# Battery vacuum glass lifter, turned and tilted by hand

**Who needs it**
- Hire firms rent glazing gear to façade contractors, who hang large panes from outside with a site crane. They want a lifter that a small crew can bring up, hook on and use without mains power.

**Load and grip**
- Panes up to 800 kg, from 2.5 × 1.4 m to 3 × 3 m, carried flat or upright and gripped up to 100 mm off balance.
- The whole grip holds twice the load in any position, at a friction of 0.5.
- EN 13155 with its building-site rule: two separate vacuum circuits, each able to hold twice the load alone.
- If the supply fails, the pane stays held for 5 minutes, with a warning by light and sound.
- One slip of the hand must not release the pane.

**Handling**
- Turning by hand without end, locked with the pane's edges square or at 45°.
- Tilting by hand between flat and upright, held at both ends to within 5°.

**Size, mass and fit**
- Own mass up to 115 kg, for small cranes at full reach.
- No more than 250 mm off the pane while it hangs upright, to work behind scaffolding.
- Taken apart with hand tools, it fits a hoist floor of 1,400 × 1,200 mm.
- The crane hook needs a clear opening of 65 mm.

**Supply and surroundings**
- 12 V battery on board, 110 W at work; 40 lifts in an 8-hour shift on one charge.
- Outdoors in rain, up to 800 m above the sea.

**Making**
- 200 a year, by a shop that welds, machines and folds steel.
- Moulds and dies only for pieces needed 1,000 times a year or more.

## Design

## What 800 kg asks of the grip

The pane weighs 7.85 kN. Upright, only friction holds it, so twice the load at 0.5 needs 31.4 kN of suction. I rate the grip at the alarm point, −77 kPa, which asks for 31.4 / 77 = 0.408 m² of sealed area.

The crane sees pane and lifter: 9.81 × 900 = 8.8 kN.

## Layout

| Choice | Taken | Weighed | Why it loses |
|---|---|---|---|
| Pads | Six, sealing on 296 mm: 0.413 m² | Four of 360 mm | One lost circuit leaves two pads in a line, about which the pane can tip |
| | | Eight of 255 mm | Two more pads, hoses and places on the frame for the same area |
| Hook point | Bar that folds down over the frame | Fixed mast | Stands far above the 250 mm limit |
| Vacuum gear | On the frame, turning with the pane | On the bar's side | Air and current must cross an endless joint |
| Long arms | Pinned on | Welded | 2,260 mm does not fit the hoist |

Four pads stand 460 mm from the centre and two at 980 mm. With 300 mm pads that spans 2,260 × 1,220 mm, inside the smallest pane. Each circuit has three pads, two of them astride the centre.

## Frame and arms

Four 60 × 50 mm tubes make a 370 mm square. A 50 mm socket leaves each corner. Two sockets are lengthened by arms of the same tube, so one pad bracket fits everywhere. A square spigot inside joins arm to socket, pinned to both.

The spigot is one of two weak sections. With one circuit lost and the pane flat, the two outer pads carry everything, 3.9 kN each. At the joint, 450 mm away, that is 1,770 N m on about 6.8 cm³, or 260 MPa in S355. In normal work, with six pads sharing, it is a third of that. The other is the socket where it leaves the frame: 3.9 kN × 743 mm = 2,900 N m on about 11 cm³, or 263 MPa beside a weld, again with one circuit lost.

## Turning

A flanged 40 mm spindle comes up through a 15 mm index plate, so a balanced flat pane hangs on the flange and not on its screws. The carrier turns on two bronze bushes under a cap, whose two M8 screws carry the lift: 8,800 / 73 = 120 MPa.

- **Upright bending:** 8.7 kN × 52 mm = 450 N m at the plate's top. Inside the lower bush the spindle sees more: 17 kN × 35 mm = 595 N m, or 95 MPa.
- **Hand force:** the bushes then bear about 26 and 17 kN. At a friction of 0.15 on a 20 mm radius that is 130 N m, or about 100 N at the edge of a 2.5 m pane.
- **Flat, 100 mm off balance:** at the plate's top the pull passes 83 mm from the spindle's axis: 8.8 kN × 83 mm = 730 N m, or 117 MPa. Upright and as far off toward the eye, it passes 86 mm from the spindle's middle in the lower bush: 755 N m, or 120 MPa, the most in proper use.
- **Lock:** 100 mm off balance gives 785 N m. A sprung plunger 90 mm out takes 8.7 kN, 58 MPa in shear on its 13.8 mm nose. Eight holes lock every 45°.

## Tilting and its two catches

The bar hinges 60 mm beside the spindle and 92 mm above the glass.

- **Upright:** the pull passes 79.5 mm from the hinge: 700 N m. Two hooks, 100 mm from the hinge, share 7 kN.
- **Flat:** the pull passes 57 mm from the hinge: 505 N m. A pawl drops in front of a step on the carrier. With a lever of 35 mm it takes about 14.5 kN. A pane gripped 100 mm off balance can move the pull to 134 mm from the hinge: 34 kN, or 87 MPa in shear on the pawl's shaft.
- **Misuse:** someone hoists a flat 3 m pane with the hooks shut. With the bar toward a corner, the eye pulls 8.8 × 2.12 / 2.82 = 6.6 kN, and the hooks see 6.6 × 638 / 100 = 42 kN. This decides their 450 HB steel. The spindle then sees 6.6 kN × 698 mm = 4.6 kN m, or 735 MPa, about where 42CrMo4 yields. The spindle must grow to 52 mm, for 335 MPa; its flange, the carrier and the lift bar widen with it. The index plate must still be checked under the same 4.6 kN m.

Both catches snap in by themselves, and one knob frees both. Neither can be drawn under load.

## Pads, air and current

Each pad rocks at least 4.4° either way on a cross pin and is centred by two springs. Air runs from pad through self-closing coupling, manifold, filter, release valve, 0.56 L tank and check valve to the pump. The valves stay where they are without power. Release needs two buttons, one on each side of the coils' circuit.

The pumps stop at −84 kPa and restart at −80. Pumps, valves, switches, gauges, 9 Ah battery, charger and pendant are bought. Hoses cross under the frame; pale coils feed the outer pads. Hoses and leads to the control cover lie in loops, so it lifts off before anything is unplugged.

## Pieces and how they are made

| Pieces | Material | Process | What it asks of the shape |
|---|---|---|---|
| Frame tubes, sockets, arms, lift bar | S355 | Saw, drill | Straight tube |
| Spigots | S355 | Saw, mill, drill | 38.8 mm over the faces, to enter the tightest tube |
| Index plate, cheeks, head plates | S355 | Laser, drill | Flat outlines |
| Guard rail; eye | S235; S355 | Bend | One radius each |
| Pad plates, brackets | A356 | Gravity die | Draft; 1,200 and 2,400 a year justify dies |
| Pad rubber | EPDM | Compression mould | Bonded to the plate |
| Spindle, plunger, hinge pin, shafts | 42CrMo4 | Turn | Flats and holes follow |
| Carrier, pawl | C45 | Mill | Bores from two sides |
| Bushes | Phosphor bronze | Turn | Flange takes thrust |
| Latch hooks | Wear steel 450 HB | Laser, drill | Flat, 8 mm |
| Trays, covers | DC01, 1.5 mm | Laser, fold | Tray corners welded |
| Tanks | S355 | Saw, weld | Closed square tube |
| Valve block, manifolds | 6061-T6 | Saw, drill; block milled | Straight airways |

## Assembly and service

1. Weld and coat frame, lift bar and tanks.
2. Bolt in the spindle from below; lower the carrier on it and fit the cap.
3. Screw on the trays and fit their equipment.
4. Pin on arms and pads; lay hoses and leads; close the covers.
5. Fit the pawl to the lift bar and pin the bar to the carrier; fit hooks, pawl finger and springs.

Pads and arms come off by uncoupling their hoses and pulling clips and pins. The carrier has a grease nipple.

## Check against the brief

| Target | Verdict |
|---|---|
| Twice 800 kg, whole grip, any position | **Missed in between.** 4.0 flat and 2.0 exactly upright, but 1.9 at the 11° by which a latched pane leans; 63° from flat the grip needs cos 63° + 2 sin 63° = 2.24 times the pane's weight, which leaves 1.8; a little less off balance. It takes 340 mm pads, sealing on 336 mm: 0.532 × 77 / 7.85 / 2.24 = 2.33, with a seventh to spare for a pane off balance, to be checked on the new layout |
| EN 13155, each circuit twice the load | **Missed.** One circuit holds 1.35 times flat and at best 1.0 upright. Where the rule applies, the rating falls to 360 kg at most. Six more pads at some 2.8 kg would pass 115 kg before their arms. Each circuit needs six of the larger pads, in opposite pairs about the centre, at a mass the frame must shed or the buyer allow |
| Pane sizes, 100 mm off balance | Met with the grip centred: 2,260 × 1,220 mm over the pads. **Missed by 10 mm** across the 1.4 m pane, where a pad reaches the edge at 90 mm off balance. The new pads may stand 425 mm out across it, 425 + 170 + 100 = 695 mm, and 975 mm out along a 2.5 m pane, 975 + 170 + 100 = 1,245 mm |
| Held 5 minutes without supply | To be tested; a 9 V cell works the red lamp and buzzer, whose light and sound need a test too, as both are rated at 12 V |
| No release by one slip | Met: two buttons |
| Endless turning by hand, locked at 45° | Met on a balanced pane. **Missed** upright and 100 mm off balance: 785 + 130 N m is about 730 N at 1.25 m. The joint needs a self-locking worm gear and crank, or the pane runs away once the lock is drawn |
| Tilting by hand | **Missed at 800 kg:** 700 N m is 560 N at 1.25 m. As modelled, heavy panes are tilted by the crane with the lower edge set down. The hinge needs such a gear too, to hold an unlatched pane; the crane can't turn a self-locking hinge, so the crank must do the tilting. The gear must also bear 6.6 kN × 638 mm = 4.2 kN m, for a flat pane hoisted with the bar still down and the hooks open |
| Flat within 5° | Met on a balanced pane: about 3°, with the bar settled on the pawl. **Missed** 100 mm off balance, which adds up to 7° |
| Upright within 5° | **Missed:** atan(130/698) = 10.6°, and 12° with the pane 100 mm off balance toward the eye. A lower eye would leave the hook little room over the glass; a bar long enough, some 1,580 mm, would not fit the hoist. Pinned in two it would, but misuse then bends the spindle with 8 kN m. Will the buyer accept this lean and the flat one? |
| 115 kg | Met as modelled: 100 kg. **Missed** with twelve larger pads, at about 2.8 × (340/300)² = 3.6 kg each: 100 − 6 × 2.8 + 12 × 3.6 = 126 kg, before their arms and the gears |
| 250 mm off the pane | Met: 221 mm, at the latch knob |
| Hoist floor | Met: 1,210 × 1,000 mm with arms off and the pendant cable stowed |
| Hook opening 65 mm | Met: 76 mm in the eye itself, and straight through it the bar's end leaves 69 mm. A bar 5 mm longer would leave 64 mm, 1 mm too little |
| 12 V, 110 W | Met: two 48 W pumps, two 6 W valve coils and about 1 W of lamps, buzzer and meter stay just within 110 W, or 9.2 A |
| 40 lifts a charge | To be tested. Half the charge runs both pumps for 50 s a lift |
| Rain | To be tested |
| 800 m | Met on the pump's rating: about −88 kPa there, against −84 needed |
| 200 a year, tooling rule | Met: dies and moulds only for pad pieces |

One more weak spot: an unlatched pane does not stay flat. It settles toward atan(60/92) = 33°, because the hinge stands beside the spindle.

Not yet in the model that follows:

- No release without: twelve larger pads at their new spacing, thicker spindle, a checked index plate, both worm gears.
- Nor without the buyer's answer on lean, and on mass if the frame can't shed it.

design.py (build123d, millimetres) builds the pieces and their assembly, and ends with product, the parts list, where each made piece names the folder of its shop programs. Its other words: bodies: what moves as one, the first standing still; joins: how the copies of a body hold; joints: a tree, each at 0 in the pose drawn; after: joints that move first; holds_by: the pair that keeps a setting, or hand, or load; stops: copies that meet at the end of a range; springs: their two ends; cables: drawn only; order: each copy with the way it comes from, and how far; show: about six seconds of the product at work; stands: false if it is held, hung or bolted down; mounted: what a wall, door or bench holds; yearly: how many are made in a year; spec: the ratings, loads, sizes and flows of such a product; tools: tool points with their payload. Part 1 of 3:

FILE: design.py
"""Battery vacuum glass lifter, 800 kg: six pads on two vacuum circuits, turned and tilted by hand."""

from collections import namedtuple
from math import atan2, cos, dist, pi, radians, sin, sqrt, tan

from build123d import *


# A drilled hole: mouth, direction, drill, depth at full diameter, thread, reamer, countersink.
Bore = namedtuple("Bore", "at along d depth tap tap_depth pitch ream sink", defaults=(0, 0, 0, 0, 0))
UP, DOWN, EAST, WEST, NORTH, SOUTH = (0, 0, 1), (0, 0, -1), (1, 0, 0), (-1, 0, 0), (0, 1, 0), (0, -1, 0)
SIDES = (1, -1)
ON_BASE = (Align.CENTER, Align.CENTER, Align.MIN)
DRILL_POINT = 0.3  # length of a 118 degree point, in diameters

# Vacuum ports: ISO 228 G1/8 for 8 mm push-in fittings
PORT_D, PORT_PITCH, PORT_DRILL, PORT_THREAD, AIRWAY, HOSE_D = 9.73, 0.907, 8.8, 6, 5.5, 8
FITTING_L, ELBOW_H, ELBOW_L = 20, 16, 22

# Frame and arms
TUBE, TUBE_WALL, TUBE_R, TUBE_Z = 50, 4.8, 7, 60
TUBE_TOP, TUBE_LOW = TUBE_Z + TUBE / 2, TUBE_Z - TUBE / 2
FRAME_HALF, FRAME_TUBE_W, FRAME_TURN = 185, 60, 45
WELL_HALF = FRAME_HALF - FRAME_TUBE_W
FRAME_MID = FRAME_HALF - FRAME_TUBE_W / 2
FRAME_TUBE_HALF = FRAME_MID - TUBE / sqrt(2)
SOCKET_FROM, SOCKET_TO, ARM_TO = WELL_HALF * sqrt(2) - TUBE / 2, 530, 1047
INNER_PAD, OUTER_PAD = 460, 980
SOCKET_PIN, ARM_PIN, ARM_PIN_D, PAD_PIN_D, PIN_PLAY = 345, 665, 10, 12, 0.2
SPIGOT_TUBE, SPIGOT_WALL, SPIGOT_FROM, SPIGOT_TO, SPIGOT_LEAD = 40, 6, 300, 690, (4, 1.5)
SPIGOT = 38.8  # over its milled faces: it enters the tightest bore that EN 10219 allows, 38.94
PLATE_T, THIN_T = 8, 4
INDEX_T, INDEX_Z, INDEX_R, INDEX_D, INDEX_COUNT = 15, 37, 90, 14, 8
INDEX_TOP, WELD_GAP = INDEX_Z + INDEX_T, 0.2
DRAIN_AT, DRAIN_D = 90, 9
TIE_HOLE, LOOM_TIES, HOSE_TIES = 6.5, [(69, 0), (-69, 0)], [(-108, 90), (30, -112)]
RAIL_D, RAIL_WALL, RAIL_Z, RAIL_AT, RAIL_HALF, RAIL_TAIL, RAIL_BEND = 26.9, 2.6, 130, 382, 115, 80, 80
POST_D, POST_WALL, POST_H = 22, 2.5, 36
LUG_AT, COUPLING_D, COUPLING_PITCH, COUPLING_BACK, COUPLING_L = 322, 14, 28, 20, 40

# Pads
PAD_D, HUB_D, PLATE_LOW, PLATE_TOP, PAD_FACE = 300, 180, 12, 28, 4
PAD_PORT, SCREEN_D = (-38, 64), 22
SEALED_D = 296  # inside the lip's land
PAD_PLATE_RIM = [(115, PLATE_LOW), (114.5, 16.5), (HUB_D / 2, 21.5, 3), (HUB_D / 2 - 0.2, 26)]
PAD_SKIN = [(96, 26, 4), (123, 20, 5), (128, 14.5, 5), (146, 7, 3), (PAD_D / 2, 4, 1.5), (PAD_D / 2, 0), (SEALED_D / 2, 0), (130, 7, 3), (124, PAD_FACE, 3)]
AIR_GROOVE, GROOVE_REACH = 1, 128
BRACKET_R, BRACKET_IN, BRACKET_T, BRACKET_H, ARCH_HALF, DRAFT = 82, 26, 7, 58, 70, 2
RIB_AT, RIB_T, RIB_ROOT = 22, 6.5, 2.5
BRACKET_SCREW_R, BRACKET_SCREW_ANGLES = 69, (42, 90, 138)
PAD_SPRING_AT, POCKET_D, POCKET_DEPTH = 45, 16, 10
ROCK_IN, ROCK_OUT = 4.4, 5.9

# Rotation joint
SPINDLE_D, FLANGE_D, FLANGE_T, FLANGE_PCD, RUNNING, PRESS, END_PLAY = 40, 80, 10, 62, 0.1, 0.05, 0.5  # pressing closes a bush by half of RUNNING
Bush = namedtuple("Bush", "bore seat length flange lip")
SPINDLE_BUSH = Bush(SPINDLE_D, 44, 25, 52, 4)
CARRIER_W, CARRIER_FROM, CARRIER_TO, CARRIER_TOP = 55, -112, 175, 116
CARRIER_LOW = INDEX_TOP + SPINDLE_BUSH.lip
TAIL_FROM, TAIL_LOW, HUMP_TOP, STEP_R = 108, 90, 136, 3
SPINDLE_L = CARRIER_TOP + SPINDLE_BUSH.lip + END_PLAY - INDEX_Z
CAP_D, CAP_T, CAP_SCREW_AT, CAP_SINK_D, CAP_SINK = 50, 15, 10, 14, 8
DOWEL_D, DOWEL_L, DOWEL_IN, DOWEL_AT = 6, 16, 9, 13  # two dowels carry the cap's friction torque
DOWEL_SLIP_D = 6.1  # the dowels are tight in the spindle; the cap slips over them with room for the scatter of their pitch
PLUNGER_D, PLUNGER_L, NOSE_L, STEM_D, STEM_TOP, STUD_L, LOCK_LIFT = 18, 26, 9, 10, 114, 12, 11
GUIDE_THREAD, GUIDE_PITCH, GUIDE_IN, GUIDE_HEX, GUIDE_HEX_H, GUIDE_H = 22, 1.5, 12, 27, 12, 32
KNOB_D = 35

# Tilt joint and lift bar
HINGE_U, HINGE_Z, HINGE_D, TILT_RANGE = 60, 92, 20, 90
BAR_W, BAR_H, BAR_WALL, BAR_Z, BAR_FROM, BAR_TO, CRANK = 60, 50, 4.8, 190, 134, 615, 45
HINGE_BUSH = Bush(HINGE_D, 24, 22, 34, (BAR_W - CARRIER_W) / 2 - END_PLAY)
CHEEK_OUT, NOSE_R, HEEL_R = BAR_W / 2 + PLATE_T, 22, 37
STOP_D, STOP_L, STOP_REACH = 12, 80, 31
LATCH_U, LATCH_Z, LATCH_D, LATCH_FLAT, LATCH_RANGE, LATCH_GAP = 160, 182, 16, 6.5, 14, 1
CATCH_Z, CATCH_D, CATCH_L, CATCH_PRESS = 110, 16, 100, 0.03
JAW_REACH, JAW_PLAY, JAW_HOLLOW = 9, 0.4, 0.8  # the loaded catch pin lies in a hollow, from which the hooks cannot slip
HOOK_IN = CHEEK_OUT + LATCH_GAP
HOOK_OUT = HOOK_IN + PLATE_T
LATCH_HUB, LEVER_L, LEVER_ANGLE, LEVER_HALF, KNOB_STEM_L, STEM_PITCH = 17, 62, 20, 10, 30, 1
# A nose on the far hook lifts it by its finger, so one knob frees both ends of the tilt.
PAWL_AT, PAWL_L, PAWL_W, PAWL_HUB, PAWL_TIP, PAWL_PLAY, PAWL_PIN = (58, 58), 61.5, 58, 13, 14, 0.9, (4, 24)
PAWL_DIP, PAWL_REST, PAWL_LIFT = 20, 7.4, 20
PAWL_RANGE = TILT_RANGE + PAWL_DIP - PAWL_REST
FINGER_L, FINGER_ANGLE, FINGER_W, HOOK_NOSE, HOOK_NOSE_W = 27, 157, 10, (31, 232), 12
STOP_HEAD, POST_R, POST_HIGH = 10, 3, 14  # heads of the latch's stop screws; posts of its springs
HEAD_L, HEAD_LOW = 100, 113
EYE_D, EYE_Z, EYE_FROM, EYE_TO = 20, 130, 570, 650
EYE_R = CHEEK_OUT + EYE_D / 2

# Equipment boxes: x runs along the frame, y away from it; the roof slopes from crest to eave
Case = namedtuple("Case", "width depth top crest eave skirt turn off")
SHEET, BEND_R, SHEET_PLAY, BOX_LOW = 1.5, 1.5, 1, 13
BEND_OUT, FLOOR = BEND_R + SHEET, BOX_LOW + SHEET
PUMP_BOX = Case(240, 170, 134, 100, 100, BOX_LOW, 180, 40)
CONTROL_BOX = Case(240, 135, 142, 100, 107, BOX_LOW, 0, 0)
TANK_BOX = Case(250, 100, 140, None, None, BOX_LOW, -90, 0)
BATTERY_BOX = Case(210, 119, 106, None, None, 84, 90, 0)
CASES = (PUMP_BOX, CONTROL_BOX, TANK_BOX, BATTERY_BOX)
TRAY_SCREW_AT, LIP_SCREW_AT, LIP_SCREW_Z, LIP_TOP, CLINCH_HOLE = 88, 40, 25.5, 35, 6.4
CLAMP_L, CLAMP_H, CLAMP_OFF, TRAY_HOLE = 38, 36, 8, 9  # plates that clamp a tray's back wall up to its corners
DUCT_Z, GROMMET_HOLE = 27, 12
FLOOR_STUD, STUD_HOLE, BUMPER_D, BUMPER_H, BUMPER_IN = 5, 5.5, 16, 3, 16  # flush studs in the floors, and rubber under their corners
SEAL_W, SEAL_T, SEAL_LAND = 6, 1.5, 14  # foam tape between the control box's tray and cover

# What the boxes hold
BLOCK_SIZE, BLOCK_Y, BLOCK_PORT_Z, BLOCK_P, BLOCK_A, VALVE_SCREW = (80, 40, 76), 50, 57, 13, 29, 13.5
VALVE_X, VALVE_BODY, FILTER_L, CHECK_L = (BLOCK_P + BLOCK_A) / 2, 18, 36, 28
FILTER_OUT = BLOCK_SIZE[0] / 2 + FILTER_L + ELBOW_H
BLOCK_FOOT, BLOCK_FOOT_T, BLOCK_STUD, BLOCK_SWITCH_Z = 70, 4, (31, 28), 34
PUMP_X, PUMP_Y, PUMP_LEADS, PUMP_FOOT_H = 57, 124, 55, 8
PUMP_FEET = [(-22, -29), (-22, 29), (50, 0)]
TANK, TANK_WALL, TANK_H, TANK_X, TANK_Y, TANK_EAR, TANK_PORT_Z = 80, 4, 108, 64.5, 51, (48, -20), 14
MANIFOLD_SIZE, MANIFOLD_X, MANIFOLD_Y, GALLERY_Y = (90, 35, 25), 69, 36, 13
MANIFOLD_PORTS, MANIFOLD_TOP_PORT, MANIFOLD_STUD = (-28.5, -9.5, 9.5, 28.5), 20, (37, 27)
GAUGE_D, GAUGE_Z, GAUGE_HOSE_D, PANEL_D, PANEL_PITCH, GLAND_D = 40, 61, 4, 22, 40, 12
GAUGE_X = MANIFOLD_X - MANIFOLD_TOP_PORT
ISOLATOR_AT, GLAND_AT, INLET_Z, INLET_SIZE = (94, 75), (100, 80), 48, (26, 16)
CHARGER_Y, CHARGER_STUD, EAR_T = 90, (26, 10), 4
BOARD_SIZE, BOARD_Z, BOARD_HOLES, STANDOFF_H, POLE_PITCH = (150, 66, 1.6), 102, (140, 56), 8, 5.08
SOCKETS = {"J1": (0, -22.5), "J2": (-34, -25), "J3": (34, -25), "J4": (-68, -14), "J5": (68, -14), "J6": (-68, 15), "J7": (68, 15),
           "J8": (56, -26), "J9": (-14, 26), "J10": (-54, 26), "J11": (-68, 1), "J12": (68, 1), "J13": (-39, 26)}
BATTERY_SIZE, BATTERY_Y, STRAP_W, STRAP_STUD, FUSE_AT, FUSE_STUD = (151, 94, 65), 66, 30, 90, (-35, 11), 18
BATTERY_STOP, BATTERY_STOP_X, FOAM_T, FOAM_SQUEEZE = (36, 15, 8), 28, 6, 2
BATTERY_STOP_Y = BATTERY_Y - (BATTERY_SIZE[1] + BATTERY_STOP[1]) / 2
STRAP_HALF, STRAP_H = BATTERY_SIZE[0] / 2 + FOAM_T - FOAM_SQUEEZE, BATTERY_SIZE[2] + FOAM_T - FOAM_SQUEEZE


def polar(radius, angle):
    return radius * cos(radians(angle)), radius * sin(radians(angle))


def moved(point, by):
    return tuple(a + b for a, b in zip(point, by))


def beside(radius, angle, offset):
    """The point at radius and angle, moved square to that ray by offset."""
    return moved(polar(radius, angle), polar(offset, angle + 90))


STOP_AT = beside(STOP_REACH, CRANK - 180 + TILT_RANGE, STOP_D / 2)
LATCH_ON_CHEEK = (LATCH_U - HINGE_U, LATCH_Z - HINGE_Z)
# About the hinge: the stops that the latch meets when open and shut, and the two ends of each spring
OPEN_STOP = moved(LATCH_ON_CHEEK, beside(50, LEVER_ANGLE - LATCH_RANGE, -LEVER_HALF - STOP_HEAD / 2))
SHUT_STOP = moved(LATCH_ON_CHEEK, (LATCH_HUB + STOP_HEAD / 2, -22))
HOOK_POST, FINGER_POST = (3, -30), polar(20, FINGER_ANGLE + 35)
LATCH_SPRING_ENDS = OPEN_STOP, moved(LATCH_ON_CHEEK, HOOK_POST)
PAWL_SPRING_ENDS = moved(LATCH_ON_CHEEK, (55, 18)), moved(PAWL_AT, beside(FINGER_POST[0], -PAWL_REST, FINGER_POST[1]))
# The hump's face stands square to the pawl that holds.
PAWL_SEAT = moved((HINGE_U - PAWL_AT[1], HINGE_Z + PAWL_AT[0]), polar(PAWL_L + PAWL_PLAY, -PAWL_DIP))
HUMP_FOOT, HUMP_BROW = (PAWL_SEAT[0] + (z - PAWL_SEAT[1]) * tan(radians(PAWL_DIP)) for z in (CARRIER_TOP, HUMP_TOP))

Spring = namedtuple("Spring", "wire outer coils free fitted ends")
PAD_SPRING = Spring(1.8, 15, 3.5, 22, TUBE_LOW - PLATE_TOP + POCKET_DEPTH, "closed")
LOCK_SPRING = Spring(1.3, 16, 5, 35, 26, "closed")
LATCH_SPRING = Spring(1.2, 10, 16, 36, dist(*LATCH_SPRING_ENDS) - 2 * POST_R, "hooks")
PAWL_SPRING = Spring(1.2, 10, 51, 78, dist(*PAWL_SPRING_ENDS) - 2 * POST_R, "hooks")

# ---------------------------------------------------------------- holes

COARSE = {3: 0.5, 4: 0.7, 5: 0.8, 6: 1, 8: 1.25, 10: 1.5}
TAP_DRILL = {4: 3.3, 5: 4.2, 6: 5, 8: 6.8, 10: 8.5}


def tapped(at, along, size, depth, spare=2):
    return Bore(at, along, TAP_DRILL[size], depth + spare * COARSE[size], size, depth)


def port(at, along, depth=13):
    return Bore(at, along, PORT_DRILL, depth, PORT_D, PORT_THREAD + 1.5, PORT_PITCH)


def stud_hole(x, y, thickness):
    return Bore((x, y, 0), UP, STUD_HOLE, thickness + 1)


def dowel_holes(d, z, along, depth):
    return [Bore((0, s * DOWEL_AT, z), along, d - 0.2, depth, ream=d, sink=round(d + 0.6, 1)) for s in SIDES]


def cross_hole(x, width, d):
    return Bore((x, -width / 2, 0), NORTH, d, width + 1)


FRAME_TUBE_HOLES = [Bore((s * TRAY_SCREW_AT, FRAME_TUBE_W / 2, 0), SOUTH, TRAY_HOLE, TUBE_WALL + 1) for s in SIDES]
SPACER_HOLES = [Bore((0, 0, PUMP_BOX.off), DOWN, TRAY_HOLE, PUMP_BOX.off + 1)]
BATTERY_STOP_HOLES = [stud_hole(s * 10, 0, BATTERY_STOP[2]) for s in SIDES]
SOCKET_HOLES = [cross_hole(SOCKET_PIN - SOCKET_TO, TUBE, ARM_PIN_D), cross_hole(INNER_PAD - SOCKET_TO, TUBE, PAD_PIN_D)]
ARM_HOLES = [cross_hole(ARM_PIN - SOCKET_TO, TUBE, ARM_PIN_D), cross_hole(OUTER_PAD - SOCKET_TO, TUBE, PAD_PIN_D)]
SPIGOT_HOLES = [cross_hole(h.at[0], SPIGOT, h.d + 0.5) for h in SOCKET_HOLES + ARM_HOLES[:1]]
FLANGE_SCREWS = [polar(FLANGE_PCD / 2, 60 * k) for k in range(6)]
INDEX_HOLES = [Bore((*polar(INDEX_R, 360 * k / INDEX_COUNT), INDEX_T), DOWN, INDEX_D - 0.3, INDEX_T + 3, ream=INDEX_D, sink=INDEX_D + 1) for k in range(INDEX_COUNT)]
INDEX_TAPS = [tapped((*p, INDEX_T), DOWN, 8, INDEX_T + 3) for p in FLANGE_SCREWS]
TIE_HOLES = [Bore((*p, INDEX_T), DOWN, TIE_HOLE, INDEX_T + 1) for p in LOOM_TIES + HOSE_TIES]
DRAIN_HOLES = [Bore((x * DRAIN_AT, y * DRAIN_AT, INDEX_T), DOWN, DRAIN_D, INDEX_T + 1) for x in SIDES for y in SIDES]
COUPLING_LEVELS = [PLATE_TOP + ELBOW_H + k * COUPLING_PITCH for k in (0, 1)]
LUG_HOLES = [Bore((PAD_PORT[1] - TUBE / 2, z - TUBE_Z, PLATE_T), DOWN, COUPLING_D - 1.5, 14, COUPLING_D, 11, 1.5) for z in COUPLING_LEVELS]
BRACKET_SCREWS = [polar(BRACKET_SCREW_R, a) for a in BRACKET_SCREW_ANGLES]
PAD_PLATE_TAPS = [tapped((s * x, s * y, PLATE_TOP), DOWN, 6, 10.6, 1.6) for s in SIDES for x, y in BRACKET_SCREWS]
PAD_PLATE_PORT = Bore((*PAD_PORT, PLATE_TOP), DOWN, PORT_DRILL, PLATE_TOP - PLATE_LOW + 4, PORT_D, PLATE_TOP - PLATE_LOW + 2, PORT_PITCH)
BRACKET_HOLES = [Bore((x, y, BRACKET_T), DOWN, 6.4, BRACKET_T + 1) for x, y in BRACKET_SCREWS] + [Bore((0, BRACKET_IN, TUBE_Z - PLATE_TOP), NORTH, PAD_PIN_D + 0.5, 12)]
SPINDLE_HOLES = [Bore((*p, -FLANGE_T), UP, 9, FLANGE_T + 1) for p in FLANGE_SCREWS] + [tapped((s * CAP_SCREW_AT, 0, SPINDLE_L), DOWN, 8, 21) for s in SIDES]
SPINDLE_DOWELS, CAP_DOWELS = dowel_holes(DOWEL_D, SPINDLE_L, DOWN, DOWEL_IN), dowel_holes(DOWEL_SLIP_D, 0, UP, DOWEL_L - DOWEL_IN + 1)
CAP_HOLES = [Bore((s * CAP_SCREW_AT, 0, CAP_T), DOWN, 9, CAP_T + 0.3) for s in SIDES]
GREASE_HOLE = Bore((0, CARRIER_W / 2, (CARRIER_LOW + CARRIER_TOP) / 2), SOUTH, 5, 13, 6, 11)
CARRIER_CROSS = [(HINGE_U, HINGE_Z, HINGE_BUSH.seat), (LATCH_U, CATCH_Z, CATCH_D - CATCH_PRESS), (HINGE_U + STOP_AT[0], HINGE_Z + STOP_AT[1], STOP_D)]
CHEEK_HOLES = [Bore((0, 0, PLATE_T), DOWN, HINGE_D - 0.3, PLATE_T + 2, ream=HINGE_D),
               *[Bore((*p, PLATE_T), DOWN, LATCH_D, PLATE_T + 1) for p in (LATCH_ON_CHEEK, PAWL_AT)],
               *[tapped((*p, PLATE_T), DOWN, 6, PLATE_T + 2) for p in (OPEN_STOP, SHUT_STOP, PAWL_SPRING_ENDS[0])]]
BAR_HOLES = [Bore((LATCH_U, -BAR_W / 2, LATCH_Z - BAR_Z), NORTH, LATCH_D + 1, BAR_W + 1)]
HINGE_PIN_HALF, LATCH_SHAFT_HALF = CHEEK_OUT, HOOK_OUT - 0.2  # the latch bolts clamp the hooks, both set on their stops
HINGE_PIN_HOLES = [tapped((0, 0, s * HINGE_PIN_HALF), (0, 0, -s), 10, 20) for s in SIDES]
LATCH_SHAFT_HOLES = [tapped((0, 0, s * LATCH_SHAFT_HALF), (0, 0, -s), 8, 17) for s in SIDES]
LEVER_HOLES = [Bore((*polar(LEVER_L, LEVER_ANGLE), PLATE_T), DOWN, STEM_D - STEM_PITCH, PLATE_T + 4, STEM_D, PLATE_T + 2, STEM_PITCH)]
HOOK_HOLES, FINGER_HOLES = ([tapped((*p, PLATE_T), DOWN, 6, PLATE_T + 2)] for p in (HOOK_POST, FINGER_POST))
PAWL_PIN_HOLE, PAWL_SHAFT_PIN_HOLE = (cross_hole(0, across, PAWL_PIN[0]) for across in (2 * PAWL_HUB, LATCH_D))
TANK_HOLES = [port((-TANK / 2, 0, TANK_PORT_Z), EAST, 10)]
TANK_FOOT_HOLES = [stud_hole(s * TANK_EAR[0], s * TANK_EAR[1], PLATE_T) for s in SIDES]
BLOCK_HOLES = [hole for s in SIDES for hole in (
    Bore((s * BLOCK_P, 0, BLOCK_SIZE[2]), DOWN, 7, BLOCK_SIZE[2] - DUCT_Z + FLOOR),
    Bore((s * BLOCK_A, 0, BLOCK_SIZE[2]), DOWN, AIRWAY, BLOCK_SIZE[2] - BLOCK_PORT_Z),
    port((s * BLOCK_P, -BLOCK_SIZE[1] / 2, DUCT_Z - FLOOR), NORTH, 22),
    port((s * BLOCK_P, BLOCK_SIZE[1] / 2, BLOCK_PORT_Z), SOUTH, 22),
    port((s * BLOCK_SIZE[0] / 2, 0, BLOCK_PORT_Z), (-s, 0, 0), 14.5),
    port((s * BLOCK_P, BLOCK_SIZE[1] / 2, BLOCK_SWITCH_Z), SOUTH, 22),
    stud_hole(s * BLOCK_STUD[0], s * BLOCK_STUD[1], BLOCK_FOOT_T),
    *[tapped((s * VALVE_X + k * VALVE_SCREW, k * VALVE_SCREW, BLOCK_SIZE[2]), DOWN, 4, 9) for k in SIDES])]
MANIFOLD_HOLES = [port((MANIFOLD_SIZE[0] / 2, GALLERY_Y, MANIFOLD_SIZE[2] / 2), WEST, 80),
                  *[port((x, 0, MANIFOLD_SIZE[2] / 2), NORTH, 12) for x in MANIFOLD_PORTS],
                  *[port((s * MANIFOLD_TOP_PORT, GALLERY_Y, MANIFOLD_SIZE[2]), DOWN, 12) for s in SIDES],
                  *[stud_hole(s * MANIFOLD_STUD[0], MANIFOLD_STUD[1], MANIFOLD_SIZE[2]) for s in SIDES]]

# ---------------------------------------------------------------- turned outlines: (radius, z), rising in z


def stud(size, shoulder, length, way):
    """A threaded end from its shoulder outward: relief, thread, chamfer."""
    r = size / 2
    return [(r - 1, shoulder), (r - 1, shoulder + way * 2), (r, shoulder + way * 2), (r, shoulder + way * (length - 1)), (r - 1, shoulder + way * length)]


def pin_outline(d, head_d, head_h, grip, groove_d, groove_w):
    r = (d - PIN_PLAY) / 2
    return [(head_d / 2 - 0.5, -head_h), (head_d / 2, 0.5 - head_h), (head_d / 2, 0), (r, 0), (r, grip), (groove_d / 2, grip),
            (groove_d / 2, grip + groove_w), (r, grip + groove_w), (r, grip + 3.5), (r - 1.5, grip + 6)]


def bush_outline(bush):
    r = (bush.seat + PRESS) / 2
    return [(bush.flange / 2, -bush.lip), (bush.flange / 2, 0), (r, 0), (r, bush.length - 1.5), (r - 0.5, bush.length)]


def rod_outline(d, low, high, edge):
    return [(d / 2 - edge, low), (d / 2, low + edge), (d / 2, high - edge), (d / 2 - edge, high)]


PAD_PIN_GRIP, ARM_PIN_GRIP = 72.5, TUBE + 1  # long enough for the widest castings and tube
PAD_PIN_HEAD = 35.6  # where the head lies on its bracket
PAD_PIN_OUTLINE = pin_outline(PAD_PIN_D, 19, 5, PAD_PIN_GRIP, 9, 1.15)
ARM_PIN_OUTLINE = pin_outline(ARM_PIN_D, 14, 3, ARM_PIN_GRIP, 8, 1.05)
JOURNAL_R = (SPINDLE_D - RUNNING) / 2
SPINDLE_OUTLINE = [*rod_outline(FLANGE_D, -FLANGE_T, 0, 0.5), (JOURNAL_R, 0), (JOURNAL_R, SPINDLE_L - 1), (JOURNAL_R - 1, SPINDLE_L)]
CAP_OUTLINE = rod_outline(CAP_D, 0, CAP_T, 1)
HINGE_PIN_OUTLINE = rod_outline(HINGE_D - RUNNING, -HINGE_PIN_HALF, HINGE_PIN_HALF, 1)
LATCH_SHAFT_OUTLINE = rod_outline(LATCH_D - PIN_PLAY, -LATCH_SHAFT_HALF, LATCH_SHAFT_HALF, 0.5)
PAWL_SHAFT_OUTLINE = rod_outline(LATCH_D - PIN_PLAY, -CHEEK_OUT, LATCH_SHAFT_HALF, 0.5)
COLLAR_TOP = CARRIER_TOP - GUIDE_IN - LOCK_LIFT - INDEX_TOP
PLUNGER_OUTLINE = [(INDEX_D / 2 - 1.1, -NOSE_L), (INDEX_D / 2 - 0.1, 1.5 - NOSE_L), (INDEX_D / 2 - 0.1, 0), (PLUNGER_D / 2 - 0.05, 0),
                   (PLUNGER_D / 2 - 0.05, PLUNGER_L), (6, PLUNGER_L), (6, COLLAR_TOP), (STEM_D / 2 - 0.1, COLLAR_TOP),
                   (STEM_D / 2 - 0.1, STEM_TOP), *stud(8, STEM_TOP, STUD_L, 1)]
KNOB_STEM_OUTLINE = [*stud(STEM_D, 0, PLATE_T, -1)[::-1], (6.5, 0), (6.5, KNOB_STEM_L), *stud(8, KNOB_STEM_L, STUD_L, 1)]
GUIDE_FOOT = [(9.8, -GUIDE_IN), (GUIDE_THREAD / 2, 1.2 - GUIDE_IN), (GUIDE_THREAD / 2, -3), (9.8, -3), (9.8, 0)]
GUIDE_NECK = [(9, GUIDE_HEX_H), (9, GUIDE_H - 1), (8, GUIDE_H)]

# ---------------------------------------------------------------- features


def outline(corners, plane=Plane.XY):
    """A sketch through corners (x, y) or (x, y, radius)."""
    with BuildSketch(plane) as sketch:
        Polygon(*[c[:2] for c in corners], align=None)
        for x, y, radius in (c for c in corners if len(c) == 3):
            fillet(sketch.vertices().sort_by_distance((x, y, 0))[0], radius)
    return sketch.sketch


def turned(profile, bore=0):
    """Revolves an outside profile about Z, round a plain bore."""
    revolve(outline([(bore / 2, profile[0][1]), *profile, (bore / 2, profile[-1][1])], Plane.XZ), Axis.Z)


def rod(d, low, high, plane=Plane.XY, mode=Mode.ADD):
    with Locations(plane.offset(low)):
        Cylinder(d / 2, high - low, align=ON_BASE, mode=mode)


def slab(length, width, low, high, radius=0, at=(0, 0), plane=Plane.XY, mode=Mode.ADD):
    with BuildSketch(plane.offset(low)) as sketch:
        with Locations(at):
            RectangleRounded(length, width, radius) if radius else Rectangle(length, width)
    extrude(sketch.sketch, high - low, mode=mode)


def hexagon(flats, low, high, plane=Plane.XY, mode=Mode.ADD):
    with BuildSketch(plane.offset(low)) as sketch:
        RegularPolygon(flats / 2, 6, major_radius=False)
    extrude(sketch.sketch, high - low, mode=mode)


def box_tube(width, height, wall, low, high, plane=Plane.YZ):
    slab(width, height, low, high, TUBE_R, plane=plane)
    slab(width - 2 * wall, height - 2 * wall, low, high, TUBE_R - wall, plane=plane, mode=Mode.SUBTRACT)


def drill(holes):
    for h in holes:
        plane, d = Plane(h.at, z_dir=h.along), h.ream or h.d
        rod(d, 0, h.depth, plane, Mode.SUBTRACT)
        with Locations(plane.offset(h.depth)):
            Cone(d / 2, 0, DRILL_POINT * d, align=ON_BASE, mode=Mode.SUBTRACT)
        if h.tap:
            rod(h.tap, 0, h.tap_depth, plane, Mode.SUBTRACT)
        if h.sink:
            lead_in(plane, d, (h.sink - d) / 2)


def lead_in(plane, d, size=0.5):
    """Chamfers the mouth of a bore that runs along the plane's normal."""
    with Locations(plane):
        Cone(d / 2 + size, d / 2 - size, 2 * size, align=ON_BASE, mode=Mode.SUBTRACT)


def seat(d, start, along, length, size=0.5):
    """A through bore with a lead-in at each end."""
    far = Vector(start) + Vector(along) * length
    rod(d, 0, length, Plane(start, z_dir=along), Mode.SUBTRACT)
    lead_in(Plane(start, z_dir=along), d, size)
    lead_in(Plane(far, z_dir=-Vector(along)), d, size)


def pierce(plane, d, spots):
    """Round holes through the sheet that lies at a plane."""
    with BuildSketch(plane) as sketch:
        with Locations(*spots):
            Circle(d / 2)
    extrude(sketch.sketch, 2 * SHEET, both=True, mode=Mode.SUBTRACT)


def fold(root, out, up, width, wall):
    """A square bend of a width that starts at root on the sheet's outer face, and the wall that stands on it."""
    root, out, up = Vector(root), Vector(out), Vector(up)
    with BuildSketch(Plane(root, out, out.cross(up))) as bend:
        with Locations((0, BEND_OUT)):
            Circle(BEND_OUT)
            Circle(BEND_R, mode=Mode.SUBTRACT)
        Rectangle(BEND_OUT, BEND_OUT, align=Align.MIN, mode=Mode.INTERSECT)
    extrude(bend.sketch, width / 2, both=True)
    extrude(outline(wall, Plane(root + out * BEND_R, up.cross(out), out)), SHEET, dir=out)


def plate(corners, thickness, holes=()):
    with BuildPart() as part:
        extrude(outline(corners), thickness, dir=UP)
        drill(holes)
    return part.part


def round_piece(profile, bore=0, holes=()):
    with BuildPart() as part:
        turned(profile, bore)
        drill(holes)
    return part.part


def oblong(length, width, radius):
    return [(x * length / 2, y * width / 2, radius) for x, y in ((1, 1), (-1, 1), (-1, -1), (1, -1))]


# ---------------------------------------------------------------- frame and arms


def make_frame_tube():
    with BuildPart() as part:
        box_tube(FRAME_TUBE_W, TUBE, TUBE_WALL, -FRAME_HALF, FRAME_HALF)
        for s in SIDES:
            split(bisect_by=Plane((s * FRAME_TUBE_HALF, 0, 0), z_dir=(-s, 1, 0)))
        drill(FRAME_TUBE_HOLES)
    return part.part


def make_socket():
    with BuildPart() as part:
        box_tube(TUBE, TUBE, TUBE_WALL, SOCKET_FROM - SOCKET_TO, 0)
        drill(SOCKET_HOLES)
    return part.part


def make_arm():
    with BuildPart() as part:
        box_tube(TUBE, TUBE, TUBE_WALL, 0, ARM_TO - SOCKET_TO)
        drill(ARM_HOLES)
    return part.part


def make_spigot():
    start, end, (long, deep) = SPIGOT_FROM - SOCKET_TO, SPIGOT_TO - SOCKET_TO, SPIGOT_LEAD
    side = [(start, SPIGOT / 2 - deep), (start + long, SPIGOT / 2), (end - long, SPIGOT / 2), (end, SPIGOT / 2 - deep)]
    with BuildPart() as part:
        box_tube(SPIGOT_TUBE, SPIGOT_TUBE, SPIGOT_WALL, start, end)
        for plane in (Plane.XY, Plane.XZ):
            extrude(outline(side + [(x, -y) for x, y in side[::-1]], plane), SPIGOT, both=True, mode=Mode.INTERSECT)
        drill(SPIGOT_HOLES)
    return part.part


def make_index_plate():
    with BuildPart() as part:
        with BuildSketch() as sketch:
            Rectangle(2 * (WELL_HALF - WELD_GAP), 2 * (WELL_HALF - WELD_GAP))
            chamfer(sketch.vertices(), TUBE / sqrt(2) + 2)
        extrude(amount=INDEX_T)
        seat(SPINDLE_D, (0, 0, 0), UP, INDEX_T, 1)
        drill(INDEX_HOLES + INDEX_TAPS + TIE_HOLES + DRAIN_HOLES)
    return part.part


RAIL_CORNERS = [(RAIL_AT, -RAIL_TAIL), (RAIL_AT, RAIL_HALF), (RAIL_HALF, RAIL_AT), (-RAIL_HALF, RAIL_AT),
                (-RAIL_AT, RAIL_HALF), (-RAIL_AT, -RAIL_HALF), (-RAIL_HALF, -RAIL_AT), (RAIL_TAIL, -RAIL_AT)]


def make_guard_rail():
    with BuildPart() as part:
        with BuildLine():
            FilletPolyline(*RAIL_CORNERS, radius=RAIL_BEND)
        with BuildSketch(Plane((*RAIL_CORNERS[0], 0), z_dir=NORTH)):
            Circle(RAIL_D / 2)
            Circle(RAIL_D / 2 - RAIL_WALL, mode=Mode.SUBTRACT)
        sweep()
    return part.part


def make_rail_post():
    with BuildPart() as part:
        rod(POST_D, 0, POST_H)
        rod(POST_D - 2 * POST_WALL, 0, POST_H, mode=Mode.SUBTRACT)
        rod(RAIL_D, -POST_D, POST_D, Plane((0, 0, RAIL_Z - TUBE_TOP), z_dir=NORTH), Mode.SUBTRACT)
    return part.part


def make_coupling_lug():
    return plate([(0, -17), (14, -17, 5), (26, -30, 5), (54, -30, 10), (54, 26, 10), (24, 26, 5), (14, 17, 5), (0, 17)], PLATE_T, LUG_HOLES)


def make_arm_pin():
    return round_piece(ARM_PIN_OUTLINE)


def make_box_spacer():
    with BuildPart() as part:
        slab(CLAMP_L, CLAMP_H, 0, PUMP_BOX.off, at=(CLAMP_OFF, 0))
        drill(SPACER_HOLES)
    return part.part


def make_clamp_plate():
    with BuildPart() as part:
        slab(CLAMP_L, CLAMP_H, 0, THIN_T, 2, (CLAMP_OFF, 0))
        rod(TRAY_HOLE, 0, THIN_T, mode=Mode.SUBTRACT)
    return part.part


# ---------------------------------------------------------------- pads


def make_pad_plate(stock=0):
    """With stock: the casting, whose hub stands that much higher."""
    with BuildPart() as part:
        turned([*PAD_PLATE_RIM, (HUB_D / 2 - 0.3 - stock / 20, PLATE_TOP + stock)])
        if not stock:
            drill([*PAD_PLATE_TAPS, PAD_PLATE_PORT])
            for s in SIDES:
                rod(POCKET_D, -POCKET_DEPTH, 0, Plane((s * PAD_SPRING_AT, 0, PLATE_TOP)), Mode.SUBTRACT)
    return part.part


def air_groove(x, depth, plane):
    return outline([(x - 2 * depth, PAD_FACE - depth), (x + 2 * depth, PAD_FACE - depth), (x, PAD_FACE + depth)], plane)


def make_pad_rubber(back=((0, PLATE_LOW), *PAD_PLATE_RIM)):
    """Vacuum draws the face down on the glass; fine grooves then keep all of it open to the port"""
    with BuildPart() as part:
        revolve(outline([(0, PAD_FACE), *back, *PAD_SKIN], Plane.XZ), Axis.Z)
        revolve(air_groove(Vector(PAD_PORT).length, 1.2 * AIR_GROOVE, Plane.XZ), Axis.Z, mode=Mode.SUBTRACT)
        for angle in (0, 60, 120):
            extrude(air_groove(0, AIR_GROOVE, Plane.XZ.rotated((0, 0, angle))), GROOVE_REACH, both=True, mode=Mode.SUBTRACT)
        rod(SCREEN_D, PAD_FACE, PLATE_LOW, Plane((*PAD_PORT, 0)), Mode.SUBTRACT)
    return part.part


def make_pad_bracket(drilled=True):
    lean, foot, outer = tan(radians(DRAFT)), BRACKET_T, BRACKET_IN + 10
    rise = BRACKET_H - foot
    with BuildPart() as bays:  # the hollows beside and between the ribs
        with BuildSketch(Plane.XY.offset(foot)):
            with Locations((0, outer)):
                Rectangle(3 * BRACKET_R, BRACKET_R, align=(Align.CENTER, Align.MIN))
            with GridLocations(2 * RIB_AT, 0, 2, 1):
                Rectangle(RIB_T, 4 * BRACKET_R, mode=Mode.SUBTRACT)
        extrude(amount=BRACKET_H, taper=-DRAFT)
        fillet(bays.edges(), RIB_ROOT)
    with BuildPart() as part:
        extrude(outline([(BRACKET_IN, 0), (BRACKET_R, 0), (BRACKET_R, foot + 1), (outer - RIB_ROOT, BRACKET_H + 1),
                         (BRACKET_IN + BRACKET_H * lean, BRACKET_H + 1)], Plane.YZ), BRACKET_R, both=True)
        with BuildSketch(Plane.XZ):
            with Locations((0, foot)):
                Rectangle(3 * BRACKET_R, BRACKET_H, align=(Align.CENTER, Align.MIN))
            arch = (ARCH_HALF ** 2 + rise ** 2) / (2 * rise)
            with Locations((0, BRACKET_H - arch)):
                Circle(arch, mode=Mode.SUBTRACT)
        extrude(amount=-BRACKET_R, mode=Mode.SUBTRACT)
        Cone(BRACKET_R, BRACKET_R - 2 * BRACKET_H * lean, 2 * BRACKET_H, align=ON_BASE, mode=Mode.INTERSECT)
        add(bays.part, mode=Mode.SUBTRACT)
        if drilled:
            drill(BRACKET_HOLES)
        with BuildSketch(Plane.XY.offset(-1)):  # notch for the hose elbow
            SlotCenterPoint(Vector(PAD_PORT) * 1.2, PAD_PORT, 19)
        extrude(amount=foot + 2, taper=-DRAFT, mode=Mode.SUBTRACT)
    return part.part


def make_pad_pin():
    return round_piece(PAD_PIN_OUTLINE)


def coil(spring):
    return round_piece([(spring.outer / 2, 0), (spring.outer / 2, spring.fitted)], spring.outer - 2 * spring.wire)


def make_pad_spring():
    return coil(PAD_SPRING)


# ---------------------------------------------------------------- rotation joint


def make_spindle():
    return round_piece(SPINDLE_OUTLINE, holes=SPINDLE_HOLES + SPINDLE_DOWELS)


def flanged_bush(bush):
    with BuildPart() as part:
        turned(bush_outline(bush))
        seat(bush.bore, (0, 0, -bush.lip), UP, bush.lip + bush.length)
    return part.part


def make_spindle_bush():
    return flanged_bush(SPINDLE_BUSH)


def make_spindle_cap():
    with BuildPart() as part:
        turned(CAP_OUTLINE)
        drill(CAP_HOLES + CAP_DOWELS)
        for hole in CAP_HOLES:
            rod(CAP_SINK_D, -CAP_SINK, 0, Plane(hole.at), Mode.SUBTRACT)
    return part.part


def make_carrier():
    side = [(CARRIER_FROM, CARRIER_LOW), (TAIL_FROM, CARRIER_LOW), (TAIL_FROM, TAIL_LOW, STEP_R), (CARRIER_TO, TAIL_LOW), (CARRIER_TO, HUMP_TOP),
            (HUMP_BROW, HUMP_TOP), (HUMP_FOOT, CARRIER_TOP, STEP_R), (CARRIER_FROM, CARRIER_TOP)]
    with BuildPart() as part:
        extrude(outline(side, Plane.XZ), CARRIER_W / 2, both=True)
        seat(SPINDLE_BUSH.seat, (0, 0, CARRIER_LOW), UP, CARRIER_TOP - CARRIER_LOW)
        seat(PLUNGER_D, (-INDEX_R, 0, CARRIER_LOW), UP, CARRIER_TOP - CARRIER_LOW)
        for d, depth in GUIDE_SEAT:
            rod(d, -depth, 0, Plane((-INDEX_R, 0, CARRIER_TOP)), Mode.SUBTRACT)
        for u, z, d in CARRIER_CROSS:
            seat(d, (u, -CARRIER_W / 2, z), NORTH, CARRIER_W)
        drill([GREASE_HOLE])
    return part.part


GUIDE_SEAT = [(GUIDE_THREAD, GUIDE_IN + 3), (GUIDE_THREAD - GUIDE_PITCH, GUIDE_IN + 6)]


def make_lock_plunger():
    return round_piece(PLUNGER_OUTLINE)


def make_plunger_guide():
    with BuildPart() as part:
        turned(GUIDE_FOOT)
        hexagon(GUIDE_HEX, 0, GUIDE_HEX_H)
        turned(GUIDE_NECK)
        rod(STEM_D, -GUIDE_IN, GUIDE_H, mode=Mode.SUBTRACT)
    return part.part


def make_lock_spring():
    return coil(LOCK_SPRING)


# ---------------------------------------------------------------- tilt joint, lift bar and latch


def make_hinge_bush():
    return flanged_bush(HINGE_BUSH)


def make_hinge_pin():
    return round_piece(HINGE_PIN_OUTLINE, holes=HINGE_PIN_HOLES)


def make_cheek():
    """About the hinge. Its seat rests on the catch pin, and its heel meets the stop pin with the bar upright."""
    top, rest = BAR_Z + BAR_H / 2 - 3 - HINGE_Z, CATCH_Z + CATCH_D / 2 - HINGE_Z
    corners = [polar(HEEL_R, CRANK - 180), (0, 0), polar(NOSE_R, -50), (66, rest, 20), (113, rest, 4), (113, 46, 10), (132, 65, 10),
               (185, 65, 10), (185, top, 10), (top - NOSE_R * sqrt(2), top, 6), (*beside(-30, CRANK, NOSE_R), 10)]
    with BuildPart() as part:
        extrude(outline(corners), PLATE_T, dir=UP)
        rod(2 * NOSE_R, 0, PLATE_T)
        drill(CHEEK_HOLES)
    return part.part


def make_lift_bar():
    with BuildPart() as part:
        box_tube(BAR_W, BAR_H, BAR_WALL, BAR_FROM - BAR_H, BAR_TO)
        split(bisect_by=Plane((BAR_FROM, 0, 0), z_dir=(sin(radians(CRANK)), 0, -cos(radians(CRANK)))))
        drill(BAR_HOLES)
    return part.part


def make_elbow_plate():
    return plate(oblong(66, BAR_W - 3, 4), THIN_T)


def make_end_plate():
    return plate(oblong(BAR_W - 3, BAR_H - 3, 4), THIN_T)


def make_head_plate():
    high = BAR_Z + BAR_H / 2 - 3 - HEAD_LOW
    return plate([(0, 0, 4), (0, high, 4), (-HEAD_L, high, 4), (-HEAD_L, 43, 8), (-58, 0, 8)], PLATE_T)


def make_lifting_eye():
    leg = EYE_TO - EYE_FROM
    with BuildPart() as part:
        with BuildLine():
            Line((-leg, -EYE_R), (0, -EYE_R))
            CenterArc((0, 0), EYE_R, -90, 180)
            Line((0, EYE_R), (-leg, EYE_R))
        with BuildSketch(Plane((-leg, -EYE_R, 0), z_dir=EAST)):
            Circle(EYE_D / 2)
        sweep()
        chamfer(part.edges().group_by(Axis.X)[0], 1)
    return part.part


def lobe(tip, width):
    """A round-ended arm of a latch plate, from its shaft to a tip."""
    with BuildSketch() as sketch:
        SlotCenterPoint(Vector(tip) / 2, tip, width)
    extrude(sketch.sketch, PLATE_T)


def flatted_hole():
    with BuildSketch() as sketch:
        Circle(LATCH_D / 2)
        with Locations((0, LATCH_FLAT + 0.1)):
            Rectangle(LATCH_D, LATCH_D, align=(Align.CENTER, Align.MIN), mode=Mode.SUBTRACT)
    extrude(sketch.sketch, PLATE_T, mode=Mode.SUBTRACT)


def shaft_flat(low):
    slab(LATCH_D, 4, low, low + PLATE_T, at=(0, LATCH_FLAT + 2), mode=Mode.SUBTRACT)


def latch_plate(tip, width, holes):
    """About the latch shaft: a hook under the catch pin, with a ramp that lets it snap on, and a lever or nose."""
    # The two hooks share 7 kN with the pane upright, and bear the 38 kN of a flat pane that is raised with the latch left shut.
    pin, throat = CATCH_Z - LATCH_Z, CATCH_D / 2 + END_PLAY
    jaw = pin - CATCH_D / 2 - JAW_PLAY
    hollow = jaw - JAW_HOLLOW + throat
    corners = [(-LATCH_HUB, LATCH_HUB, 16), (-LATCH_HUB, -10), (-11, -36, 4), (-30, pin + 7, 15), (-30, jaw - 14, 12), (-11, jaw - 14, 4),
               (JAW_REACH, jaw - 2, 1), (JAW_REACH, jaw, 0.8), (0, jaw), (-throat, hollow), (-throat, pin + 6, 8), (13, -49, 8),
               (LATCH_HUB, -30, 20), (LATCH_HUB, LATCH_HUB, 16)]
    with BuildPart() as part:
        extrude(outline(corners), PLATE_T, dir=UP)
        rod(2 * throat, 0, PLATE_T, Plane((0, hollow, 0)), Mode.SUBTRACT)
        lobe(tip, width)
        flatted_hole()
        drill(holes)
    return part.part


def make_latch_lever():
    return latch_plate(polar(LEVER_L, LEVER_ANGLE), 2 * LEVER_HALF, LEVER_HOLES)


def make_latch_hook():
    return latch_plate(polar(*HOOK_NOSE), HOOK_NOSE_W, HOOK_HOLES)


def make_latch_shaft():
    with BuildPart() as part:
        turned(LATCH_SHAFT_OUTLINE)
        shaft_flat(HOOK_IN)
        shaft_flat(-HOOK_OUT)
        drill(LATCH_SHAFT_HOLES)
    return part.part


def make_pawl():
    """About its shaft. The underside is hollowed to clear the spindle cap. The tip is an arc about the shaft, so that no corner catches as it drops."""
    tip = [(PAWL_L + PAWL_PLAY, -s * PAWL_TIP / 2) for s in SIDES]
    with BuildPart() as part:
        with BuildSketch() as side:
            add(outline([polar(PAWL_HUB, 85), polar(PAWL_HUB, -70), (28, -3.5, 15), *tip]))
            Circle(PAWL_L, mode=Mode.INTERSECT)
            fillet([side.vertices().sort_by_distance((*corner, 0))[0] for corner in tip], 1.5)
        extrude(amount=PAWL_W / 2, both=True)
        rod(2 * PAWL_HUB, -PAWL_W / 2, PAWL_W / 2)
        seat(LATCH_D, (0, 0, -PAWL_W / 2), UP, PAWL_W)
        drill([PAWL_PIN_HOLE])
    return part.part


def make_pawl_shaft():
    with BuildPart() as part:
        turned(PAWL_SHAFT_OUTLINE)
        shaft_flat(HOOK_IN)
        drill([LATCH_SHAFT_HOLES[0], PAWL_SHAFT_PIN_HOLE])
    return part.part


def make_pawl_finger():
    with BuildPart() as part:
        rod(2 * PAWL_HUB, 0, PLATE_T)
        lobe(polar(FINGER_L, FINGER_ANGLE), FINGER_W)
        lobe(FINGER_POST, 16)
        flatted_hole()
        drill(FINGER_HOLES)
    return part.part


def make_knob_stem():
    return round_piece(KNOB_STEM_OUTLINE)


def make_latch_spring():
    return coil(LATCH_SPRING)


def make_pawl_spring():
    return coil(PAWL_SPRING)


# ---------------------------------------------------------------- equipment boxes


def end_screw(case):
    """y and z of the screw in each end of a cover."""
    return (case.depth - 36, 53) if case.skirt == BOX_LOW else (case.depth / 2, case.skirt + 9)


def wall_plane(y):
    """The plane of a box's back or front wall, with x and z as its axes."""
    return Plane.XZ.offset(-y)


def slope_plane(case):
    """The middle of the sloping roof; its normal points out."""
    return Plane((0, (case.crest + case.depth) / 2, (case.top + case.eave) / 2), EAST, (0, case.top - case.eave, case.depth - case.crest))


def tray_size(case):
    """Half the width, the depth and the top of what fits inside a cover."""
    return [size - SHEET - SHEET_PLAY for size in (case.width / 2, case.depth, case.top)]


def tray(case, sealed=False):
    """A floor with a high back wall, two ends and a front. Sealed, it has a land for foam tape over the back wall and down both ends."""
    # The corners are welded after folding, so that the ends carry the floor; they are drawn as folded
    half, depth, full = tray_size(case)
    lidded = case.skirt > BOX_LOW
    back = full - (BEND_OUT if sealed else END_PLAY)
    slab(2 * (half - BEND_OUT), depth - 2 * BEND_OUT, BOX_LOW, FLOOR, at=(0, depth / 2))
    walls = [((0, BEND_OUT), SOUTH, half, back), ((0, depth - BEND_OUT), NORTH, half, back if lidded else LIP_TOP),
             *[((s * (half - BEND_OUT), depth / 2), (s, 0, 0), depth / 2, back if lidded else end_screw(case)[1] + 11) for s in SIDES]]
    for root, out, reach, top in walls:
        wide, rear = reach - SHEET - WELD_GAP, -out[0]
        edge = [(k * wide, (max(top, TUBE_TOP) if k == rear else top) - BOX_LOW, 2) for k in SIDES]  # the ends rise toward the back
        if sealed and rear:
            land = wide - SEAL_LAND
            edge = [(rear * x, z - BOX_LOW, 2) for x, z in ((wide, full), (land, full), (land, TUBE_TOP), (-wide, top))][::rear]
        elif sealed and out == SOUTH:
            edge = [corner[:2] for corner in edge]
            fold((0, 0, back), UP, NORTH, 2 * wide, [(-wide, BEND_OUT), (wide, BEND_OUT), (wide, SEAL_LAND), (-wide, SEAL_LAND)])
        fold((*root, BOX_LOW), out, UP, 2 * (reach - BEND_OUT - SHEET), [(-wide, BEND_OUT), (wide, BEND_OUT), *edge])
    pierce(wall_plane(0), TRAY_HOLE, [(s * TRAY_SCREW_AT, TUBE_Z) for s in SIDES])
    pierce(wall_plane(0), GROMMET_HOLE, [(x, DUCT_Z) for x in DUCTS[case]])
    pierce(Plane.XY.offset(BOX_LOW), FLOOR_STUD, [(x, y) for x, y, _ in STUDS[case]])
    for s in SIDES:
        pierce(Plane.YZ.offset(s * half), CLINCH_HOLE, [end_screw(case)])
    if lidded:  # a driver reaches the tray's screws through the front
        pierce(wall_plane(depth), GROMMET_HOLE, [(s * TRAY_SCREW_AT, TUBE_Z) for s in SIDES])
    else:
        pierce(wall_plane(depth), CLINCH_HOLE, [(s * LIP_SCREW_AT, LIP_SCREW_Z) for s in SIDES])

def cover(case):
    """Roof and front in one sweep, and two ends folded down from the roof."""
    half, t = case.width / 2, SHEET
    if case.crest:
        pitch = atan2(case.top - case.eave, case.depth - case.crest)
        outer = [(case.crest, case.top), (case.depth, case.eave)]
        inner = [(case.crest - t * tan(pitch / 2), case.top - t), (case.depth - t, case.eave - t * tan(pi / 4 - pitch / 2))]
        end = [(inner[0][0] + BEND_R / tan(pitch), case.top - BEND_OUT), inner[1]]
    else:
        pitch, outer, inner = pi / 2, [(case.depth, case.top)], [(case.depth - t, case.top - t)]
        end = [(case.depth - t, case.top - BEND_OUT)]
    flat = outer[0][0] - BEND_OUT * tan(pitch / 2)
    section = [(flat - 1, case.top), *[(*p, BEND_OUT) for p in outer], (case.depth, case.skirt), (case.depth - t, case.skirt),
               *[(*p, BEND_R) for p in inner[::-1]], (flat - 1, case.top - t)]
    extrude(outline(section, Plane.YZ), half - t - WELD_GAP, both=True)
    for s in SIDES:  # corner reliefs
        if case.crest:
            slab(2 * BEND_OUT, 2, case.top - t, case.top, at=(s * half, flat - 1), mode=Mode.SUBTRACT)
        else:
            slab(2 * (BEND_OUT + t), 3 * BEND_OUT, case.top - BEND_OUT, case.top, at=(s * half, flat), mode=Mode.SUBTRACT)
    slab(2 * (half - BEND_OUT), flat, case.top - t, case.top, at=(0, flat / 2))
    middle = (flat - 2) / 2
    for s in SIDES:
        wall = [(0, case.top - BEND_OUT), *end, (case.depth - t, case.skirt), (0, case.skirt)]
        fold((s * (half - BEND_OUT), middle, case.top), (s, 0, 0), DOWN, 2 * middle, [(s * (middle - y), case.top - z) for y, z in wall])
        pierce(Plane.YZ.offset(s * half), 6, [end_screw(case)])
    if case.skirt == BOX_LOW:
        pierce(wall_plane(case.depth), 6, [(s * LIP_SCREW_AT, LIP_SCREW_Z) for s in SIDES])


DUCTS = {PUMP_BOX: [s * x for s in SIDES for x in (BLOCK_P, PUMP_LEADS, FILTER_OUT)],
         CONTROL_BOX: [0, *[s * x for s in SIDES for x in (18, *[MANIFOLD_X + p for p in MANIFOLD_PORTS])]],
         TANK_BOX: [s * BLOCK_P for s in SIDES],
         BATTERY_BOX: [0]}
# Each unit drops over studs and is held by nuts from above: x, y and the thickness under the nut
STUDS = {PUMP_BOX: [(s * BLOCK_STUD[0], BLOCK_Y + s * BLOCK_STUD[1], BLOCK_FOOT_T) for s in SIDES]
         + [(s * (PUMP_X + x), PUMP_Y + y, PUMP_FOOT_H) for s in SIDES for x, y in PUMP_FEET],
         CONTROL_BOX: [(s * MANIFOLD_X + k * MANIFOLD_STUD[0], MANIFOLD_Y + MANIFOLD_STUD[1], MANIFOLD_SIZE[2]) for s in SIDES for k in SIDES]
         + [(s * CHARGER_STUD[0], CHARGER_Y + CHARGER_STUD[1], EAR_T) for s in SIDES],
         TANK_BOX: [(s * (TANK_X + k * TANK_EAR[0]), TANK_Y + k * TANK_EAR[1], PLATE_T) for s in SIDES for k in SIDES],
         BATTERY_BOX: [(s * STRAP_STUD, BATTERY_Y, SHEET) for s in SIDES] + [(FUSE_AT[0] + s * FUSE_STUD, FUSE_AT[1], EAR_T) for s in SIDES]
         + [(BATTERY_STOP_X + hole.at[0], BATTERY_STOP_Y, BATTERY_STOP[2]) for hole in BATTERY_STOP_HOLES]}
BOARD_SCREWS = [(s * BOARD_HOLES[0] / 2, k * BOARD_HOLES[1] / 2) for s in SIDES for k in SIDES]
PANEL_SPOTS = [(k * PANEL_PITCH, 0) for k in range(-2, 3)]


def plain_tray(case):
    with BuildPart() as part:
        tray(case)
    return part.part


def plain_cover(case):
    with BuildPart() as part:
        cover(case)
    return part.part


def make_pump_tray():
    return plain_tray(PUMP_BOX)


def make_pump_cover():
    return plain_cover(PUMP_BOX)


def make_tank_tray():
    return plain_tray(TANK_BOX)


def make_tank_cover():
    return plain_cover(TANK_BOX)


def make_battery_tray():
    return plain_tray(BATTERY_BOX)


def make_battery_lid():
    return plain_cover(BATTERY_BOX)


def make_control_tray():
    with BuildPart() as part:
        tray(CONTROL_BOX, sealed=True)
        pierce(wall_plane(0), 4.2, [(x, BOARD_Z + y) for x, y in BOARD_SCREWS])
    return part.part


def make_control_cover():
    front = wall_plane(CONTROL_BOX.depth)
    with BuildPart() as part:  # IEC 60947-5-1 holes of 22.3 mm and the instruments in them
        cover(CONTROL_BOX)
        pierce(slope_plane(CONTROL_BOX), PANEL_D + 0.3, PANEL_SPOTS)
        pierce(front, PANEL_D + 0.3, [ISOLATOR_AT])
        pierce(front, GAUGE_D + 0.3, [(s * GAUGE_X, GAUGE_Z) for s in SIDES])
        pierce(Plane.YZ.offset(-CONTROL_BOX.width / 2), GLAND_D + 0.3, [GLAND_AT])
        slab(*INLET_SIZE, -SHEET, 2 * SHEET, 4, (0, INLET_Z), front, Mode.SUBTRACT)
    return part.part


def make_battery_strap():
    inside, high, tip = STRAP_HALF, STRAP_H, STRAP_STUD + 8
    side = [(inside + SHEET, high + SHEET, BEND_OUT), (inside + SHEET, SHEET, BEND_R), (tip, SHEET), (tip, 0), (inside, 0, BEND_OUT), (inside, high, BEND_R)]
    with BuildPart() as part:
        extrude(outline(side + [(-x, *rest) for x, *rest in side[::-1]], Plane.XZ), STRAP_W / 2, both=True)
        pierce(Plane.XY, STUD_HOLE + 1, [(s * STRAP_STUD, 0) for s in SIDES])
    return part.part


def make_battery_stop():
    with BuildPart() as part:
        Box(*BATTERY_STOP, align=ON_BASE)
        drill(BATTERY_STOP_HOLES)
    return part.part


def make_tank_shell():
    with BuildPart() as part:
        box_tube(TANK, TANK, TANK_WALL, 0, TANK_H, Plane.XY)
        drill(TANK_HOLES)
    return part.part


def make_tank_foot():
    half, tip, y = TANK / 2 - 2, TANK_EAR[0] + 7, TANK_EAR[1]
    side = [(half, -half, 5), (half, y - 8, 3), (tip, y - 8, 4), (tip, y + 8, 4), (half, y + 8, 3), (half, half, 5)]
    return plate(side + [(-x, -y, r) for x, y, r in side], PLATE_T, TANK_FOOT_HOLES)


def make_tank_lid():
    return plate(oblong(TANK - TANK_WALL, TANK - TANK_WALL, 5), THIN_T)


def make_valve_block():
    with BuildPart() as part:
        Box(*BLOCK_SIZE, align=ON_BASE)
        slab(BLOCK_SIZE[0], BLOCK_FOOT, 0, BLOCK_FOOT_T)
        drill(BLOCK_HOLES)
    return part.part


def make_manifold():
    with BuildPart() as part:
        Box(*MANIFOLD_SIZE, align=(Align.CENTER, Align.MIN, Align.MIN))
        drill(MANIFOLD_HOLES)
    return part.part


def make_control_board():
    with BuildPart() as part:
        Box(*BOARD_SIZE, align=ON_BASE)
        pierce(Plane.XY, 3.2, BOARD_SCREWS)
    return part.part


# ---------------------------------------------------------------- bought parts


def shank(d, length):
    return [(d / 2 - 0.5, -length), (d / 2, 0.5 - length), (d / 2, 0)]


def make_cap_screw(d, length):
    head, key = {4: (7, 3), 6: (10, 5), 8: (13, 6)}[d]
    with BuildPart() as part:
        turned([*shank(d, length), (head / 2, 0), (head / 2, 0.9 * d), (0.45 * head, d)])
        hexagon(key, 0.45 * d, d, mode=Mode.SUBTRACT)
    return part.part
